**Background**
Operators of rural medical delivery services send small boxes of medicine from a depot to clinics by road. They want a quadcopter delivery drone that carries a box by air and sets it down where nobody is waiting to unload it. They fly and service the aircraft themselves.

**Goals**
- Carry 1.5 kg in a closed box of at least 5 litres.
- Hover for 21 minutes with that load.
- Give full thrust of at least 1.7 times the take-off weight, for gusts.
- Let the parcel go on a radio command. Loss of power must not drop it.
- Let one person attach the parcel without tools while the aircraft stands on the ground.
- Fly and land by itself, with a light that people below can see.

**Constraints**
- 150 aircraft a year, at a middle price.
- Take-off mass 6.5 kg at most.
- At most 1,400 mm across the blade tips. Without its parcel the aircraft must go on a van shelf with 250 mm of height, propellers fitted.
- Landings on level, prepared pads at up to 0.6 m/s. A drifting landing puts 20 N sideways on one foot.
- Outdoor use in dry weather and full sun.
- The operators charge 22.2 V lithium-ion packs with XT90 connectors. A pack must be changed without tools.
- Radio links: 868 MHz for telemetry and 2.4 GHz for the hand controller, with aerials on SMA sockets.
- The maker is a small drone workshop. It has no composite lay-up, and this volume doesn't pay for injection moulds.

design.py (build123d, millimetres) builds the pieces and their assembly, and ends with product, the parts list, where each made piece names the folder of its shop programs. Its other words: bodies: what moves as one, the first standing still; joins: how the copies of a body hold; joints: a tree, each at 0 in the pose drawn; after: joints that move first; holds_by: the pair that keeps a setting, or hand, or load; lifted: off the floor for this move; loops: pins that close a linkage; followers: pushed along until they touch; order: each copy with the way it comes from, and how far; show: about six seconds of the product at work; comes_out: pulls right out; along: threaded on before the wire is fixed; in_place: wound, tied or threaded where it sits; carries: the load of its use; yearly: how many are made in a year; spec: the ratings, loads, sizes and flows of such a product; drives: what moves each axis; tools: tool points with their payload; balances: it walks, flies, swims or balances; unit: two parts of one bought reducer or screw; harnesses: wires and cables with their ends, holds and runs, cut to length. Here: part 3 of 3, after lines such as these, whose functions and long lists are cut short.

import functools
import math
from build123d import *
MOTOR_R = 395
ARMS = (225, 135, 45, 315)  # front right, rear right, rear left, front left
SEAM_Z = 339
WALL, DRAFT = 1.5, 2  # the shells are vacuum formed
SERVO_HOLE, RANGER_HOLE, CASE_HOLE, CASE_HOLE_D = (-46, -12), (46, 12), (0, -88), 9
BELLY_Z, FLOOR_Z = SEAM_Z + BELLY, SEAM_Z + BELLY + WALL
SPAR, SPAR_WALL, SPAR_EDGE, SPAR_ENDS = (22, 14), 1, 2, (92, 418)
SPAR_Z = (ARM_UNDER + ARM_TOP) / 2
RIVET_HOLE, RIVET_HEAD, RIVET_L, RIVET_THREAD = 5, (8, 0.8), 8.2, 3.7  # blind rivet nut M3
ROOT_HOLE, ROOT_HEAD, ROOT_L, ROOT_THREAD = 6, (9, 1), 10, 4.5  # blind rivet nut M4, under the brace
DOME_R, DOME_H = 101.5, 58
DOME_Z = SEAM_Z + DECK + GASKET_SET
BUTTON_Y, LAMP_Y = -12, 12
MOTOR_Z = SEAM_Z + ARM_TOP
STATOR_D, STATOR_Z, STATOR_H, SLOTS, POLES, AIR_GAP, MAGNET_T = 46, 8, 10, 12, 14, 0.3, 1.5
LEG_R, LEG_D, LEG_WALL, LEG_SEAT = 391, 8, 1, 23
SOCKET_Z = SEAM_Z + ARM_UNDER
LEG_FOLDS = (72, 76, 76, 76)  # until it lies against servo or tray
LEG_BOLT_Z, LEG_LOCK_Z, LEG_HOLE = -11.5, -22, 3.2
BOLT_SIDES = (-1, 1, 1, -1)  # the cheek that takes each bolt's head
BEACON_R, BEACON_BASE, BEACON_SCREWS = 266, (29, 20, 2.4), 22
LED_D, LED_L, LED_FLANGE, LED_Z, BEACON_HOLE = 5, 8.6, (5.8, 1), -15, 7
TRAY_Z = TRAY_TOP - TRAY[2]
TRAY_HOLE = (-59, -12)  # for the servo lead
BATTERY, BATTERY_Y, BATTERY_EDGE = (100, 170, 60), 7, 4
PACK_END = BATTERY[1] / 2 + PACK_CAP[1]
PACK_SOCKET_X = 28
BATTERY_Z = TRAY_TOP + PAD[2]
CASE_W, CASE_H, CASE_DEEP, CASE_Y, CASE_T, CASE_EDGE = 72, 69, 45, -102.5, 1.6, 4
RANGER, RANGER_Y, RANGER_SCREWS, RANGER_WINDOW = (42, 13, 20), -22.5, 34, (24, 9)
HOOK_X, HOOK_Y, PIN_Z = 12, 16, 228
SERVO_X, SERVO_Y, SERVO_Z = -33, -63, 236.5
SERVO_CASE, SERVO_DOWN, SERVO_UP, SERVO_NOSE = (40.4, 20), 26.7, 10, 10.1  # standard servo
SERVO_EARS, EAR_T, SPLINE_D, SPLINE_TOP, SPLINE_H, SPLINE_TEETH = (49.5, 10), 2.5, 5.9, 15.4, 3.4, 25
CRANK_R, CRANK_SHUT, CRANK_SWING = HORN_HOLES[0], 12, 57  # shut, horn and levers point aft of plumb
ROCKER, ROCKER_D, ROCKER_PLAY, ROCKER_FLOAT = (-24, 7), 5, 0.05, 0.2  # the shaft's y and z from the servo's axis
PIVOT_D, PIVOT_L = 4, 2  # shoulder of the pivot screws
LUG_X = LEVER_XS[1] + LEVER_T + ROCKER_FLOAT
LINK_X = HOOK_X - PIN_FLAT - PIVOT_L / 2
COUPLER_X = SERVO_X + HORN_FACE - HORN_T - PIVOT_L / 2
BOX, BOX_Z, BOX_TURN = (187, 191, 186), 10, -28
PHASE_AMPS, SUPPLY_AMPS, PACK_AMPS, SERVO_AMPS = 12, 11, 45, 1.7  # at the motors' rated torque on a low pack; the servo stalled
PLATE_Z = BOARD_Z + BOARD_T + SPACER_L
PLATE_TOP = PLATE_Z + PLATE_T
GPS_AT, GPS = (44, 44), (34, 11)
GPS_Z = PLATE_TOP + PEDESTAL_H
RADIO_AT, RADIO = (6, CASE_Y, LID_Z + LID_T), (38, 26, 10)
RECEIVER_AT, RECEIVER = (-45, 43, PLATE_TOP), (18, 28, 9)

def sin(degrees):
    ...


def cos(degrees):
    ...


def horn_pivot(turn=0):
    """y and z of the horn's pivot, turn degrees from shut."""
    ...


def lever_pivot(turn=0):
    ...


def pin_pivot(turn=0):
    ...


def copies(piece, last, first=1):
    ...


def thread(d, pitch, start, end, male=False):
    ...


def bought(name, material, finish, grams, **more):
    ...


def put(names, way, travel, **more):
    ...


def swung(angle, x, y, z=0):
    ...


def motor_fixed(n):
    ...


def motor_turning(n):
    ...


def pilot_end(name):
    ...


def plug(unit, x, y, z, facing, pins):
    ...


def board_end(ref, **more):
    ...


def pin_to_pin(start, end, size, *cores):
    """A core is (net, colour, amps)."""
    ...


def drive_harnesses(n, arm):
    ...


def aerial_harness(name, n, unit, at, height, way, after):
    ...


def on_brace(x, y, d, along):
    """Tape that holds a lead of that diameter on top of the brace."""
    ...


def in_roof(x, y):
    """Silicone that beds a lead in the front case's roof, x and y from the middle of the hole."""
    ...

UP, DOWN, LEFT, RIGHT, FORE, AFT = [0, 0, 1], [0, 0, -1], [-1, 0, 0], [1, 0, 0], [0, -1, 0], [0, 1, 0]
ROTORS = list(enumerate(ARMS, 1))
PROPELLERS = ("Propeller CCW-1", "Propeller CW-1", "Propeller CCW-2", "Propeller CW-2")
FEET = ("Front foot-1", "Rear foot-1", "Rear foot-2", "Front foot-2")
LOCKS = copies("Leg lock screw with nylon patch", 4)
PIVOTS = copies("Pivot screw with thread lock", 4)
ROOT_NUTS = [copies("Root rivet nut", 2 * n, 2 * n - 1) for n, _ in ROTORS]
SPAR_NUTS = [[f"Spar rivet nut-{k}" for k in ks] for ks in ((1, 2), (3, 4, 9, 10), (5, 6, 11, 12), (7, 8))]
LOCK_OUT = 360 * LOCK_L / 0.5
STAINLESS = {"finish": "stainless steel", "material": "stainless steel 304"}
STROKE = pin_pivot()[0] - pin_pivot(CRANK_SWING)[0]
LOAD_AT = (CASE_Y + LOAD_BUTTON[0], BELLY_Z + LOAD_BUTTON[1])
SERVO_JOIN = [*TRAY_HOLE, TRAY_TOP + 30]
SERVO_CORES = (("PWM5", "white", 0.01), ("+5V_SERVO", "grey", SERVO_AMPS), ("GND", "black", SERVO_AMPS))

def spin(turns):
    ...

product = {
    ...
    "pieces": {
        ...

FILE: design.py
        "Spar rivet nut": bought("blind rivet nut M3, flat head, sheet 0.5-2, steel", "zinc steel", "zinc steel", 0.9,
                                 threads=[thread(3, 0.5, (0, 0, RIVET_THREAD - RIVET_L), (0, 0, -RIVET_L))]),
        "Root rivet nut": bought("blind rivet nut M4, flat head, sheet 0.5-3, steel, for 3 N m", "zinc steel", "zinc steel", 1.38,
                                 threads=[thread(4, 0.7, (0, 0, ROOT_THREAD - ROOT_L), (0, 0, -ROOT_L))]),
        "Pivot screw with thread lock": bought("shoulder screw 4 x 2, M3", "stainless steel 304", "blackened steel", 1.1, threads=[thread(3, 0.5, (0, 0, -PIVOT_L), (0, 0, -7), True)]),
        "Dome insert": {"bought": "INSERT M3x6"},
        "Centre rivet": bought("blind rivet 4 x 6, dome, aluminium, grip 1 to 3", "aluminium AlMg3.5", "aluminium", 0.6, set=True),
        "Controller nut": {"bought": "CLINCH M3"},
        "Board post": {"bought": "STANDOFF M3x8"},
        "Case post": {"bought": "STANDOFF M3x6"},
        "Lid screw": {"bought": "TAPPING 2.9x9.5", **STAINLESS, "finish": "blackened steel"},
        # Liquid thread lock cracks polycarbonate and ASA, so the screws that pass them are bought with a nylon patch.
        "Motor screw with nylon patch": {"bought": "ISO7380 M3x20", **STAINLESS},
        **{f"{name} screw with thread lock": {"bought": "ISO7380 M3x6", **STAINLESS} for name in ("Horn", "Controller")},
        **{f"{name} screw with thread lock": {"bought": "ISO7380 M3x8", **STAINLESS} for name in ("Ranger", "Servo")},
        "Release screw with thread lock": {"bought": "ISO10642 M3x8", **STAINLESS},
        "Brace screw with thread lock": {"bought": "ISO7380 M4x14", "finish": "zinc steel"},  # class 10.9, tightened to 3 N m

        "Bracket screw with nylon patch": {"bought": "ISO7380 M3x12", **STAINLESS},
        "Hanger nut with thread lock": {"bought": "ISO4032 M4", **STAINLESS},
        "Socket screw with nylon patch": {"bought": "ISO7380 M3x14", **STAINLESS},
        **{f"{name} washer": {"bought": "ISO7089 M3", **STAINLESS} for name in ("Leg", "Socket", "Servo")},
        "Beacon screw with nylon patch": {"bought": "ISO7380 M3x12", **STAINLESS},
        **{f"{name} screw with nylon patch": {"bought": "ISO7380 M3x8", **STAINLESS} for name in ("Plate", "Case")},
        "Hub screw with thread lock": {"bought": "ISO7380 M3x12", **STAINLESS},
        "Leg bolt": {"bought": "ISO7380 M3x25", **STAINLESS},
        "Leg nut": {"bought": "ISO10511 M3", **STAINLESS},
        "Dome screw with nylon patch": {"bought": "ISO4762 M3x35", **STAINLESS},
        **{f"{name} screw with thread lock": {"bought": "ISO7380 M4x12", **STAINLESS} for name in ("Tray", "Standoff")},
        "Tray washer": {"bought": "ISO7089 M4", **STAINLESS},
    },
    "bodies": {
        "frame": ["Lower shell-1"],
        **{f"rotor {n}": [*motor_turning(n), PROPELLERS[n - 1], f"Clamp plate-{n}", f"Hub screw with thread lock-{n}", f"Hub screw with thread lock-{n + 4}"] for n, _ in ROTORS},
        "horn": ["Servo output-1", "Servo horn-1", "Horn screw with thread lock-1", PIVOTS[0]],
        "coupler": ["Coupler-1"],
        "rocker": ["Rock shaft-1", "Shaft circlip-1", *copies("Lever", 2), *copies("Lever pin", 2), *PIVOTS[1:3]],
        "link": ["Link-1"],
        "pin": ["Release pin-1", PIVOTS[3]],
        "parcel": ["Carton-1", "Box facing-1", "Carrying lath-1", "Lath tee nut-1", "Hanger-1", "Hanger washer-1", "Hanger nut with thread lock-1", *copies("Box tape", 2)],
        "button": ["Arming button-1"],
        "load button": ["Load button-1"],
        **{f"leg {n}": [f"Leg ferrule-{n}", f"Leg-{n}", FEET[n - 1]] for n, _ in ROTORS},
        **{f"leg lock {n}": [LOCKS[n - 1]] for n, _ in ROTORS},
    },
    "joins": [
        ["Upper shell-1", "Lower shell-1", "glue"],  # two-part polyurethane in the seam and on its strips
        *[[c, shell, "glue"] for c in copies("Seam strip", 4) for shell in ("Lower shell-1", "Upper shell-1")],
        *[[c, shell, "glue"] for c in copies("Arm spar", 4) for shell in ("Lower shell-1", "Upper shell-1")],  # elastic polyurethane over both flats
        *[[c, f"Arm spar-{n}", "crimp"] for n, _ in ROTORS for c in SPAR_NUTS[n - 1] + ROOT_NUTS[n - 1]],
        *[[c, "Centre plate-1", "press"] for c in copies("Controller nut", 8) + copies("Board post", 4) + copies("Case post", 2)],
        *[[f"Spar plug-{n}", f"Arm spar-{n}", "glue"] for n, _ in ROTORS],  # epoxy
        *[[c, "Centre plate-1", "glue"] for c in copies("Tie post", 4)], ["Beacon lamp-1", "Beacon housing-1", "glue"],  # epoxy
        ["Dome gasket-1", "Upper shell-1", "glue"], *[[c, "Tray-1", "glue"] for c in copies("Battery pad", 4)],  # self-adhesive
        # The inserts are knurled and melted in
        *[[f"Dome insert-{n}", f"Dome block-{n}", "press"] for n, _ in ROTORS],
        *[[c, "Dome-1", "glue"] for c in copies("Dome block", 4)],  # gap-filling methacrylate, in a jig
        *[[f"Lever pin-{n}", other, "press"] for n in (1, 2) for other in (f"Lever-{n}", "Rock shaft-1")],
        # The avionics lie on double-sided tape, and peel off for service
        *[[c, other, "glue"] for c in copies("Damper", 4) for other in ("Inner plate-1", "Flight controller-1")],
        *[[c, "Inner plate-1", "glue"] for c in ("Receiver pedestal-1", "Control receiver-1")], ["Telemetry radio-1", "Case lid-1", "glue"],
        ["Satellite receiver-1", "Receiver pedestal-1", "glue"],
        # Legs, parcel and battery
        *[join for n, _ in ROTORS for join in ([f"Leg-{n}", f"Leg ferrule-{n}", "glue"], [FEET[n - 1], f"Leg-{n}", "press"])],
        *[[c, "Carton-1", "glue"] for c in ("Box facing-1", "Carrying lath-1", *copies("Box tape", 2))],
        ["Lath tee nut-1", "Carrying lath-1", "press"],
        *[[c, "Battery-1", "tie"] for c in copies("Battery strap", 2)],  # drawn tight through buckle and tray, and shut by hook and loop
    ],
    "joints": [
        *[{"name": f"rotor {n}", "type": "hinge", "on": "frame", "moves": f"rotor {n}", "at": swung(arm, MOTOR_R, 0, MOTOR_Z + STATOR_Z), "axis": UP} for n, arm in ROTORS],
        {"name": "release", "type": "hinge", "on": "frame", "moves": "horn", "at": [SERVO_X + SPLINE_TOP, SERVO_Y, SERVO_Z], "axis": LEFT, "range": [0, CRANK_SWING]},
        {"name": "coupler", "type": "hinge", "on": "horn", "moves": "coupler", "at": [COUPLER_X, *horn_pivot()], "axis": RIGHT},
        {"name": "rocker", "type": "hinge", "on": "frame", "moves": "rocker", "at": [SERVO_X + LUG_X, SERVO_Y + ROCKER[0], SERVO_Z + ROCKER[1]], "axis": LEFT},
        {"name": "link", "type": "hinge", "on": "rocker", "moves": "link", "at": [LINK_X, *lever_pivot()], "axis": RIGHT},
        {"name": "pin", "type": "slide", "on": "frame", "moves": "pin", "at": [HOOK_X, HOOK_Y, PIN_Z], "axis": FORE, "range": [0, STROKE]},
        {"name": "parcel", "type": "slide", "on": "frame", "moves": "parcel", "at": [HOOK_X, HOOK_Y, PIN_Z], "axis": DOWN, "range": [0, BOX_Z], "comes_out": True},
        {"name": "button", "type": "slide", "on": "frame", "moves": "button", "at": [0, BUTTON_Y, DOME_Z + DOME_H], "axis": DOWN, "range": [0, 1.5]},
        {"name": "load button", "type": "slide", "on": "frame", "moves": "load button", "at": [CASE_W / 2, *LOAD_AT], "axis": LEFT, "range": [0, 1.5]},
        # A thumb screw through both cheeks locks each leg upright; folded, it is held by the cheeks, which its bolt squeezes.
        *[joint for (n, arm), s in zip(ROTORS, BOLT_SIDES) for joint in (
            {"name": f"leg {n}", "type": "hinge", "on": "frame", "moves": f"leg {n}", "at": swung(arm, LEG_R, 0, SOCKET_Z + LEG_BOLT_Z), "axis": swung(arm, 0, 1),
             "range": [0, LEG_FOLDS[n - 1]], "after": {f"leg lock {n}": LOCK_OUT, "release": CRANK_SWING}, "holds_by": [f"Leg socket-{n}", f"Leg ferrule-{n}"], "lifted": True},
            {"name": f"leg lock {n}", "type": "screw", "on": f"leg {n}", "moves": f"leg lock {n}", "at": swung(arm, LEG_R, 0, SOCKET_Z + LEG_LOCK_Z), "axis": swung(arm, 0, -s),
             "pitch": 0.5, "range": [0, LOCK_OUT], "comes_out": True})],
    ],
    "loops": [{"between": ["coupler", "rocker"], "at": [COUPLER_X, *lever_pivot()], "axis": RIGHT},
              {"between": ["link", "pin"], "at": [LINK_X, *pin_pivot()], "axis": RIGHT}],
    "followers": [{"joint": "parcel", "between": ["Hanger-1", "Release pin-1"], "toward": 1}],
    "drives": [
        *[{"joint": f"rotor {n}", "by": [f"Motor stator-{n}", f"Motor magnet ring-{n}"], "rated": 0.4, "peak": 0.7, "speed": 30600} for n, _ in ROTORS],
        {"joint": "release", "by": ["Servo case-1", "Servo output-1"], "rated": 0.27, "peak": 0.83, "speed": 290},
    ],
    "tools": [{"on": "Pin guide-1", "at": [HOOK_X, HOOK_Y, PIN_Z], "payload_kg": 1.5}],
    "balances": True,
    "carries": [{"on": ["Release pin-1"], "newtons": 18}],  # payload and box
    # Rails. VBAT: the pack, 22.2 V (25.2 full), 29 A in hover and 84 A with all throttles wide open; it reaches the distribution board by the
    # XT90 plug, which is the main disconnect. +5V: a fused step-down regulator, 3 A, for the avionics' 0.7 A alone.
    # +5V_SERVO: a second regulator behind its own fuse, 2 A and short-circuit proof; the servo takes 1.7 A stalled.
    # Motors 1 to 4: 21 A wide open, where the propeller holds them to 5100 rpm, by their 40 A controllers ("Motor n leads", "Controller n supply" and "signal").
    # Servo: flight controller output 5, through the board ("Outputs", "Servo extension", "Servo lead"). Pack voltage: the board's divider ("Avionics supply").
    # Receiver, radios, ranger and beacon each have a port of the flight controller. The arming button ("Dome") enables the four motor outputs, and the controllers
    # stop when their pulses stop. With the motors disarmed, the load button ("Load button lead") opens the pin, and shuts it five seconds later.
    "harnesses": [
        *[h for n, arm in ROTORS for h in drive_harnesses(n, arm)],
        {"name": "Battery lead", "after": "Spacer-1",
         "ends": {"board": board_end("J1", out=DOWN),
                  "pack": {"on": "Battery-1", "by": "XT90", "at": [PACK_SOCKET_X, BATTERY_Y + PACK_END, BATTERY_Z + BATTERY[2] / 2], "out": AFT, "row": RIGHT, "fitted_in_place": True, "after": "Battery strap-1"}},
         "holds": {"belly": {"by": "tape", "on": "Lower shell-1", "at": [14, 84, BELLY_Z - 4.7], "along": AFT}},
         "runs": [["board", 85, [0, 22, 326], [2, 42, 320.5], "belly", 110, [16, 122, 320], [24, 146, 303], "pack"]],
         "wires": pin_to_pin("board", "pack", "AWG10", ("VBAT", "red", PACK_AMPS), ("GND", "black", PACK_AMPS))},
        {"name": "Avionics supply", "after": "Spacer-1",
         "ends": {"board": board_end("J10", keyed="labelled, and cut to length"), "pilot": {**pilot_end("power"), "after": "Flight controller-1"}},
         "runs": [["board", 45, [-9, 42, PLATE_Z], "pilot"]],
         "wires": pin_to_pin("board", "pilot", "AWG28", ("+5V", "red", 0.4), ("+5V", "red", 0.4), ("VSENSE", "yellow", 0.01), ("GND", "black", 0.4), ("GND", "black", 0.4))},
        {"name": "Outputs", "after": "Spacer-1",
         "ends": {"board": board_end("J11", keyed="labelled, and cut to length"), "pilot": {**pilot_end("pwm"), "after": "Flight controller-1"}},
         "runs": [["board", 45, [39, 10, PLATE_Z], "pilot"]],
         "wires": pin_to_pin("board", "pilot", "AWG28", *[(f"PWM{k}", "white", 0.01) for k in range(1, 6)], ("GND", "black", 0.05))},
        {"name": "Satellite lead", "after": "Satellite receiver-1",
         "ends": {"pilot": pilot_end("gps"), "unit": plug("Satellite receiver-1", GPS_AT[0] - GPS[0] / 2, GPS_AT[1], GPS_Z, 180, 6)},
         "runs": [["pilot", 48, "unit"]],
         "wires": pin_to_pin("pilot", "unit", "AWG28", ("+5V", "red", 0.1), ("GPS_TX", "white", 0.01), ("GPS_RX", "green", 0.01), ("SCL", "yellow", 0.01), ("SDA", "blue", 0.01), ("GND", "black", 0.1))},
        # The radio's leads are long enough to be plugged with the case's lid held off.
        {"name": "Telemetry lead", "after": "Case screw with nylon patch-1",
         "ends": {"pilot": pilot_end("telemetry"), "unit": plug("Telemetry radio-1", RADIO_AT[0] - RADIO[0] / 2, *RADIO_AT[1:], 180, 4)},
         "holds": {"brace": on_brace(0, -72, 3, FORE), "roof": in_roof(0, -2.5)},
         "runs": [{"via": ["pilot", 50, [4, -42, PLATE_Z], "brace", 50, "roof", 125, [-10, -112, 305], [-24, -92, 285], "unit"], "cover": "braid"}],
         "wires": pin_to_pin("pilot", "unit", "AWG28", ("+5V", "red", 0.1), ("TEL_TX", "white", 0.01), ("TEL_RX", "green", 0.01), ("GND", "black", 0.1))},
        {"name": "Control lead", "after": "Control receiver-1",
         "ends": {"pilot": pilot_end("control"), "unit": plug("Control receiver-1", RECEIVER_AT[0], RECEIVER_AT[1] - RECEIVER[1] / 2, PLATE_TOP, 270, 3)},
         "runs": [["pilot", 40, "unit"]],
         "wires": pin_to_pin("pilot", "unit", "AWG28", ("+5V", "red", 0.05), ("SBUS", "white", 0.01), ("GND", "black", 0.05))},
        {**aerial_harness("Telemetry pigtail", 1, "Telemetry radio-1", RADIO_AT, RADIO[2],
                          [115, [-14, -114, 280], [-22, -100, 300], "roof", 55, [-6, -90, 346], "brace", 85, [-66, -42, 353]], "Case screw with nylon patch-1"),
         "holds": {"brace": on_brace(-30, -72, 1.3, swung(150, 1, 0)), "roof": in_roof(-3.2, 0)}},
        aerial_harness("Control pigtail", 2, "Control receiver-1", RECEIVER_AT, RECEIVER[2], [90, [-73, 14, PLATE_TOP + 2]], "Control receiver-1"),
        {"name": "Ranger lead", "after": "Bracket screw with nylon patch-1",
         "ends": {"pilot": pilot_end("ranger"), "unit": plug("Ranger-1", *swung(ARMS[2], BEACON_R - RANGER[0] / 2, RANGER_Y, SOCKET_Z), ARMS[2] + 180, 4)},
         "holds": {name: {"by": "tape", "on": "Lower shell-1", "at": swung(ARMS[2], r, y, z - 1.6), "along": swung(ARMS[2], 1, 0)}
                   for name, r, y, z in (("belly", 75, -10, BELLY_Z), ("root", 145, -8, BELLY_Z), ("arm", 203, -8, SOCKET_Z))},
         "runs": [{"via": ["pilot", 105, [40, 3, PLATE_Z], [*RANGER_HOLE, BELLY_Z], [48, 22, 320], "belly", 71, "root", 60, "arm", 44, "unit"], "cover": "braid"}],
         "wires": pin_to_pin("pilot", "unit", "AWG28", ("+5V", "red", 0.1), ("RNG_TX", "white", 0.01), ("RNG_RX", "green", 0.01), ("GND", "black", 0.1))},
        {"name": "Load button lead", "after": "Case screw with nylon patch-1",
         "ends": {"pilot": pilot_end("load"), "button": {"on": "Load button body-1", "by": "lead", "at": [CASE_W / 2 - 23, *LOAD_AT], "out": LEFT, "row": UP, "pitch": 5}},
         "holds": {"brace": on_brace(8, -72, 2.2, FORE), "roof": in_roof(2.7, 0.5)},
         "runs": [{"via": ["pilot", 55, [13, -43, PLATE_Z], "brace", 45, [4, -89, 345], "roof", 60, [0, -108, 300], "button"], "cover": "braid"}],
         "wires": pin_to_pin("pilot", "button", "AWG28", ("LOAD", "white", 0.01), ("GND", "black", 0.01))},
        {"name": "Beacon lead", "after": "Beacon screw with nylon patch-1",
         "ends": {"pilot": {**pilot_end("beacon"), "after": "Flight controller-1"},
                  "lamp": {"on": "Beacon lamp-1", "by": "lead", "at": swung(ARMS[1], BEACON_R, 0, SOCKET_Z + LED_Z + 4), "out": UP, "row": swung(ARMS[1], 1, 0), "pitch": 2.5}},
         "holds": {"mouth": {"by": "glue", "on": "Arm spar-2", "at": swung(ARMS[1], SPAR_ENDS[0] - 3, -8.5, SEAM_Z + SPAR_Z + 4), "along": swung(ARMS[1], 1, 0)}},
         "runs": [{"via": ["pilot", 104, [-33, -3, PLATE_Z], [-50, 25, 352], [-52, 55, 343], "mouth", 201, *[swung(ARMS[1], r, -7, SEAM_Z + SPAR_Z) for r in (130, 250)], "lamp"], "cover": "braid"}],
         "wires": pin_to_pin("pilot", "lamp", "AWG28", ("BEACON", "red", 0.02), ("GND", "black", 0.02))},
        # The extension is plugged before the inner plate covers the board; the servo's own 2.54 mm plug meets it beside the pack.
        {"name": "Servo extension", "after": "Spacer-1",
         "ends": {"board": board_end("J12"),
                  "socket": {"by": "Dupont 3", "at": SERVO_JOIN, "out": UP, "row": AFT, "mates": "Servo lead.plug"}},
         "runs": [{"via": ["socket", 80, [-55, -12, 316], [*SERVO_HOLE, BELLY_Z], [-42, -12, 356], "board"], "cover": "bonded"}],
         "wires": pin_to_pin("board", "socket", "AWG24", *SERVO_CORES)},
        {"name": "Servo lead", "after": "Tray screw with thread lock-1",
         "ends": {"plug": {"by": "Dupont 3", "at": SERVO_JOIN, "out": DOWN, "row": AFT, "mates": "Servo extension.socket"},
                  "servo": {"on": "Servo case-1", "by": "lead", "at": [SERVO_X - SERVO_DOWN + 4, SERVO_Y - SERVO_NOSE, SERVO_Z], "out": FORE, "row": UP, "pitch": 1.3}},
         "holds": {"tray": {"by": "tape", "on": "Tray-1", "at": [-65, -38, TRAY_Z - 1.8], "along": AFT}},
         "runs": [{"via": ["servo", 78, [-65, -84, 238], [-78, -72, 242], "tray"], "cover": "white sleeve"}, ["tray", 53, [-61, -20, 244], [*TRAY_HOLE, TRAY_Z], "plug"]],
         "wires": pin_to_pin("plug", "servo", "AWG26", *SERVO_CORES)},
        {"name": "Dome", "after": "Dome gasket-1",
         "ends": {"pilot": pilot_end("switch"),
                  "button": {"on": "Arming button body-1", "by": "solder", "at": [0, BUTTON_Y, DOME_Z + DOME_H - 23], "out": DOWN, "row": RIGHT, "pitch": 5},
                  "lamp": {"on": "Status lamp-1", "by": "solder", "at": [0, LAMP_Y, DOME_Z + DOME_H - 16], "out": DOWN, "row": RIGHT, "pitch": 2.6}},
         "holds": {"fork": {"at": [30, 0, 388], "along": LEFT}},
         "runs": [["pilot", 115, [50, -30, 368], [68, -14, 378], "fork"], ["fork", 40, "button"], ["fork", 40, "lamp"]],
         "wires": [["ARM", "pilot.1", "button.1", "AWG28 silicone white", 0.01], ["GND", "pilot.2", "button.2", "AWG28 silicone black", 0.01],
                   ["LAMP", "pilot.3", "lamp.1", "AWG28 silicone green", 0.01], ["GND", "pilot.4", "lamp.2", "AWG28 silicone black", 0.01]]},
    ],
    "order": [
        {"put": ["Lower shell-1"]},
        put(["Power grommet-1", *copies("Belly grommet", 2)], DOWN, 15),
        put(copies("Seam strip", 4), UP, 15),
        *[{"group": f"spar {n}", "steps": [{"put": [f"Arm spar-{n}"]}, put(f"Spar plug-{n}", swung(arm, 1, 0), 40),
                                           put(SPAR_NUTS[n - 1], DOWN, 15), put(ROOT_NUTS[n - 1], UP, 15)]} for n, arm in ROTORS],
        {"group": "cross", "steps": [{"put": ["Centre plate-1"]}, put(copies("Controller nut", 8) + copies("Board post", 4), DOWN, 15), put(copies("Case post", 2), UP, 15),
                                     *[step for n, _ in ROTORS for step in (put(f"@spar {n}", UP, 20), put(copies("Centre rivet", 2 * n, 2 * n - 1), DOWN, 15))]]},
        put("@cross", UP, 30),
        put(copies("Tie post", 4), UP, 35),
        {"group": "top", "steps": [{"put": ["Upper shell-1"]},
                                   {"put": copies("Aerial socket", 2), "path": [[20 * cos(DRAFT), 0, -20 * sin(DRAFT)], [0, 0, -30]]},
                                   put(copies("Aerial nut with nylon patch", 2), [-cos(DRAFT), 0, sin(DRAFT)], 20)]},
        put("@top", UP, 40),
        put(copies("Arm grommet", 4), UP, 15),
        {"group": "power", "steps": [{"put": ["Distribution board-1"]}, put(copies("Speed controller", 4), UP, 30)]},
        put("@power", UP, 50),
        put(copies("Controller screw with thread lock", 8), UP, 30),
        put(copies("Standoff", 4), DOWN, 30),
        put(copies("Standoff screw with thread lock", 4), UP, 40),
        *[put(motor_fixed(n) + motor_turning(n), UP, 40) for n, _ in ROTORS],
        put(copies("Motor screw with nylon patch", 16), DOWN, 30),
        {"group": "beacon", "steps": [{"put": ["Beacon housing-1"]}, put("Beacon lamp-1", UP, 30)]},
        put("@beacon", DOWN, 30),
        put(copies("Beacon screw with nylon patch", 2), DOWN, 40),
        put("Spar brace-1", UP, 30),
        put(copies("Brace screw with thread lock", 8), UP, 30),
        put(copies("Spacer", 4), UP, 40),
        put("Inner plate-1", UP, 30),
        put(copies("Plate screw with nylon patch", 4), UP, 20),
        put(copies("Damper", 4), UP, 20),
        put("Flight controller-1", UP, 30),
        put(["Receiver pedestal-1", "Control receiver-1"], UP, 30),
        put("Satellite receiver-1", UP, 20),
        {"group": "case", "steps": [{"put": ["Front case-1"]}, put(["Load button body-1", "Load button-1"], RIGHT, 30), put("Load button nut-1", LEFT, 30)]},
        put("@case", DOWN, 30),
        put(copies("Case screw with nylon patch", 2), DOWN, 80),
        {"group": "lid", "steps": [{"put": ["Case lid-1"]}, put("Telemetry radio-1", UP, 15)]},
        put("@lid", DOWN, 20),
        put(copies("Lid screw", 2), DOWN, 20),
        {"group": "horn", "steps": [{"put": ["Servo horn-1"]}, put("Coupler-1", LEFT, 15), put(PIVOTS[0], LEFT, 15), put("Lever-1", LEFT, 15), put(PIVOTS[1], RIGHT, 15)]},
        {"group": "servo", "steps": [{"put": ["Servo cradle-1"]}, put(["Servo case-1", "Servo output-1"], DOWN, 30),
                                     put(copies("Servo washer", 4), DOWN, 30), {"put": copies("Servo screw with thread lock", 4), "path": [[20, 0, 0], [0, 0, -30]]},
                                     {"put": ["@horn"], "path": [[10, 0, 0], [0, 0, -35]]}, {"put": ["Horn screw with thread lock-1"], "path": [[10, 0, 0], [0, 0, -35]]}]},
        {"group": "guide", "steps": [{"put": ["Pin guide-1"]}, put("Release pin-1", FORE, 90), put("Link-1", LEFT, 20), put(PIVOTS[3], LEFT, 20),
                                     put("Lever-2", RIGHT, 20), put(PIVOTS[2], LEFT, 20)]},
        {"group": "tray", "steps": [{"put": ["Tray-1"]}, put("Tray grommet-1", UP, 15), put("@servo", DOWN, 20), put(copies("Release screw with thread lock", 3), UP, 15),
                                    put("@guide", DOWN, 45), put(copies("Release screw with thread lock", 5, 4), UP, 15), put("Rock shaft-1", RIGHT, 110),
                                    put(copies("Lever pin", 2), [0, -cos(CRANK_SHUT), -sin(CRANK_SHUT)], 20), put("Shaft circlip-1", [0, sin(CRANK_SHUT), -cos(CRANK_SHUT)], 40),
                                    put(copies("Battery pad", 4), UP, 15)]},
        put("@tray", DOWN, 40),
        put(copies("Tray washer", 4), DOWN, 30),
        put(copies("Tray screw with thread lock", 4), DOWN, 40),
        put(copies("Leg socket", 4), DOWN, 30),
        put(copies("Socket washer", 8), DOWN, 40),
        put(copies("Socket screw with nylon patch", 8), DOWN, 40),
        {"group": "ranger", "steps": [{"put": ["Ranger bracket-1"]}, put("Ranger-1", UP, 15), put(copies("Ranger screw with thread lock", 2), DOWN, 15)]},
        put("@ranger", DOWN, 30),
        put(copies("Bracket screw with nylon patch", 2), DOWN, 20),
        *[step for (n, arm), s in zip(ROTORS, BOLT_SIDES) for step in (
            {"group": f"leg {n}", "steps": [{"put": [f"Leg ferrule-{n}"]}, put(f"Leg-{n}", DOWN, 35), put(FEET[n - 1], DOWN, 30)]},
            put(f"@leg {n}", DOWN, 35), put(f"Leg washer-{n}", swung(arm, 0, 1), 20), put(f"Leg washer-{n + 4}", swung(arm, 0, -1), 20),
            put(f"Leg bolt-{n}", swung(arm, 0, s), 35), put(f"Leg nut-{n}", swung(arm, 0, -s), 20), put(LOCKS[n - 1], swung(arm, 0, -s), 25))],
        put(["Elbow aerial stem-1", "Elbow aerial-1"], [-cos(DRAFT), 0, sin(DRAFT)], 20),
        put(["Stub aerial stem-1", "Stub aerial-1"], [-cos(DRAFT), 0, sin(DRAFT)], 20),
        put("Dome gasket-1", UP, 40),
        *[{"group": f"block {n}", "steps": [{"put": [f"Dome block-{n}"]}, put(f"Dome insert-{n}", DOWN, 15)]} for n, _ in ROTORS],
        {"group": "dome", "steps": [{"put": ["Dome-1"]}, *[put(f"@block {n}", DOWN, 30) for n, _ in ROTORS], put(["Arming button body-1", "Arming button-1"], UP, 30),
                                    put("Status lamp-1", UP, 25), put(["Button nut-1", "Lamp nut-1"], DOWN, 65)]},
        put("@dome", UP, 45),
        put(copies("Dome screw with nylon patch", 4), DOWN, 50),
        put(list(PROPELLERS), UP, 20),
        put(copies("Clamp plate", 4), UP, 15),
        put(copies("Hub screw with thread lock", 8), UP, 20),
        put("Battery-1", AFT, 220),
        {"put": copies("Battery strap", 2), "in_place": "threaded"},
        # The carton is drawn shut; it is filled, and its flaps are folded and taped, once facing and hanger are on it
        {"group": "lath", "steps": [{"put": ["Carrying lath-1"]}, put("Lath tee nut-1", DOWN, 15)]},
        {"group": "eye", "steps": [{"put": ["Hanger-1"]}, put("Hanger nut with thread lock-1", DOWN, 20)]},
        {"group": "box", "steps": [{"put": ["Carton-1"]}, put("@lath", swung(BOX_TURN, 0, 1), 120), put("Box facing-1", UP, 195),
                                   put("Hanger washer-1", UP, 10), put("@eye", UP, 20), put(copies("Box tape", 2), UP, 10)]},  # with thread lock in the tee nut
        {"put": ["@box"], "path": [[0, 0, -BOX_Z], [260, 0, 0]]},  # while the servo holds the pin open
    ],
    "show": [
        {"move": {"button": 1.5}, "seconds": 0.3},
        {"move": {"button": 0}, "light": True, "seconds": 0.3},
        {"move": spin(6), "seconds": 2.6, "steady": True},
        {"move": {**spin(8), "release": CRANK_SWING}, "seconds": 0.9, "steady": True},
        {"move": spin(13), "seconds": 2.2, "steady": True},
    ],
    "spec": {"grams": 3750, "volts": 22.2, "watts": 640, "run_hours": 0.35, "use": "outdoor", "rpm": 3600,
             "loads": [{"on": "Motor base-1", "newtons": 28, "way": UP},
                       {"on": "Front foot-1", "newtons": 20, "way": swung(ARMS[0], 0, 1)}]},  # full thrust, and a drifting landing
}
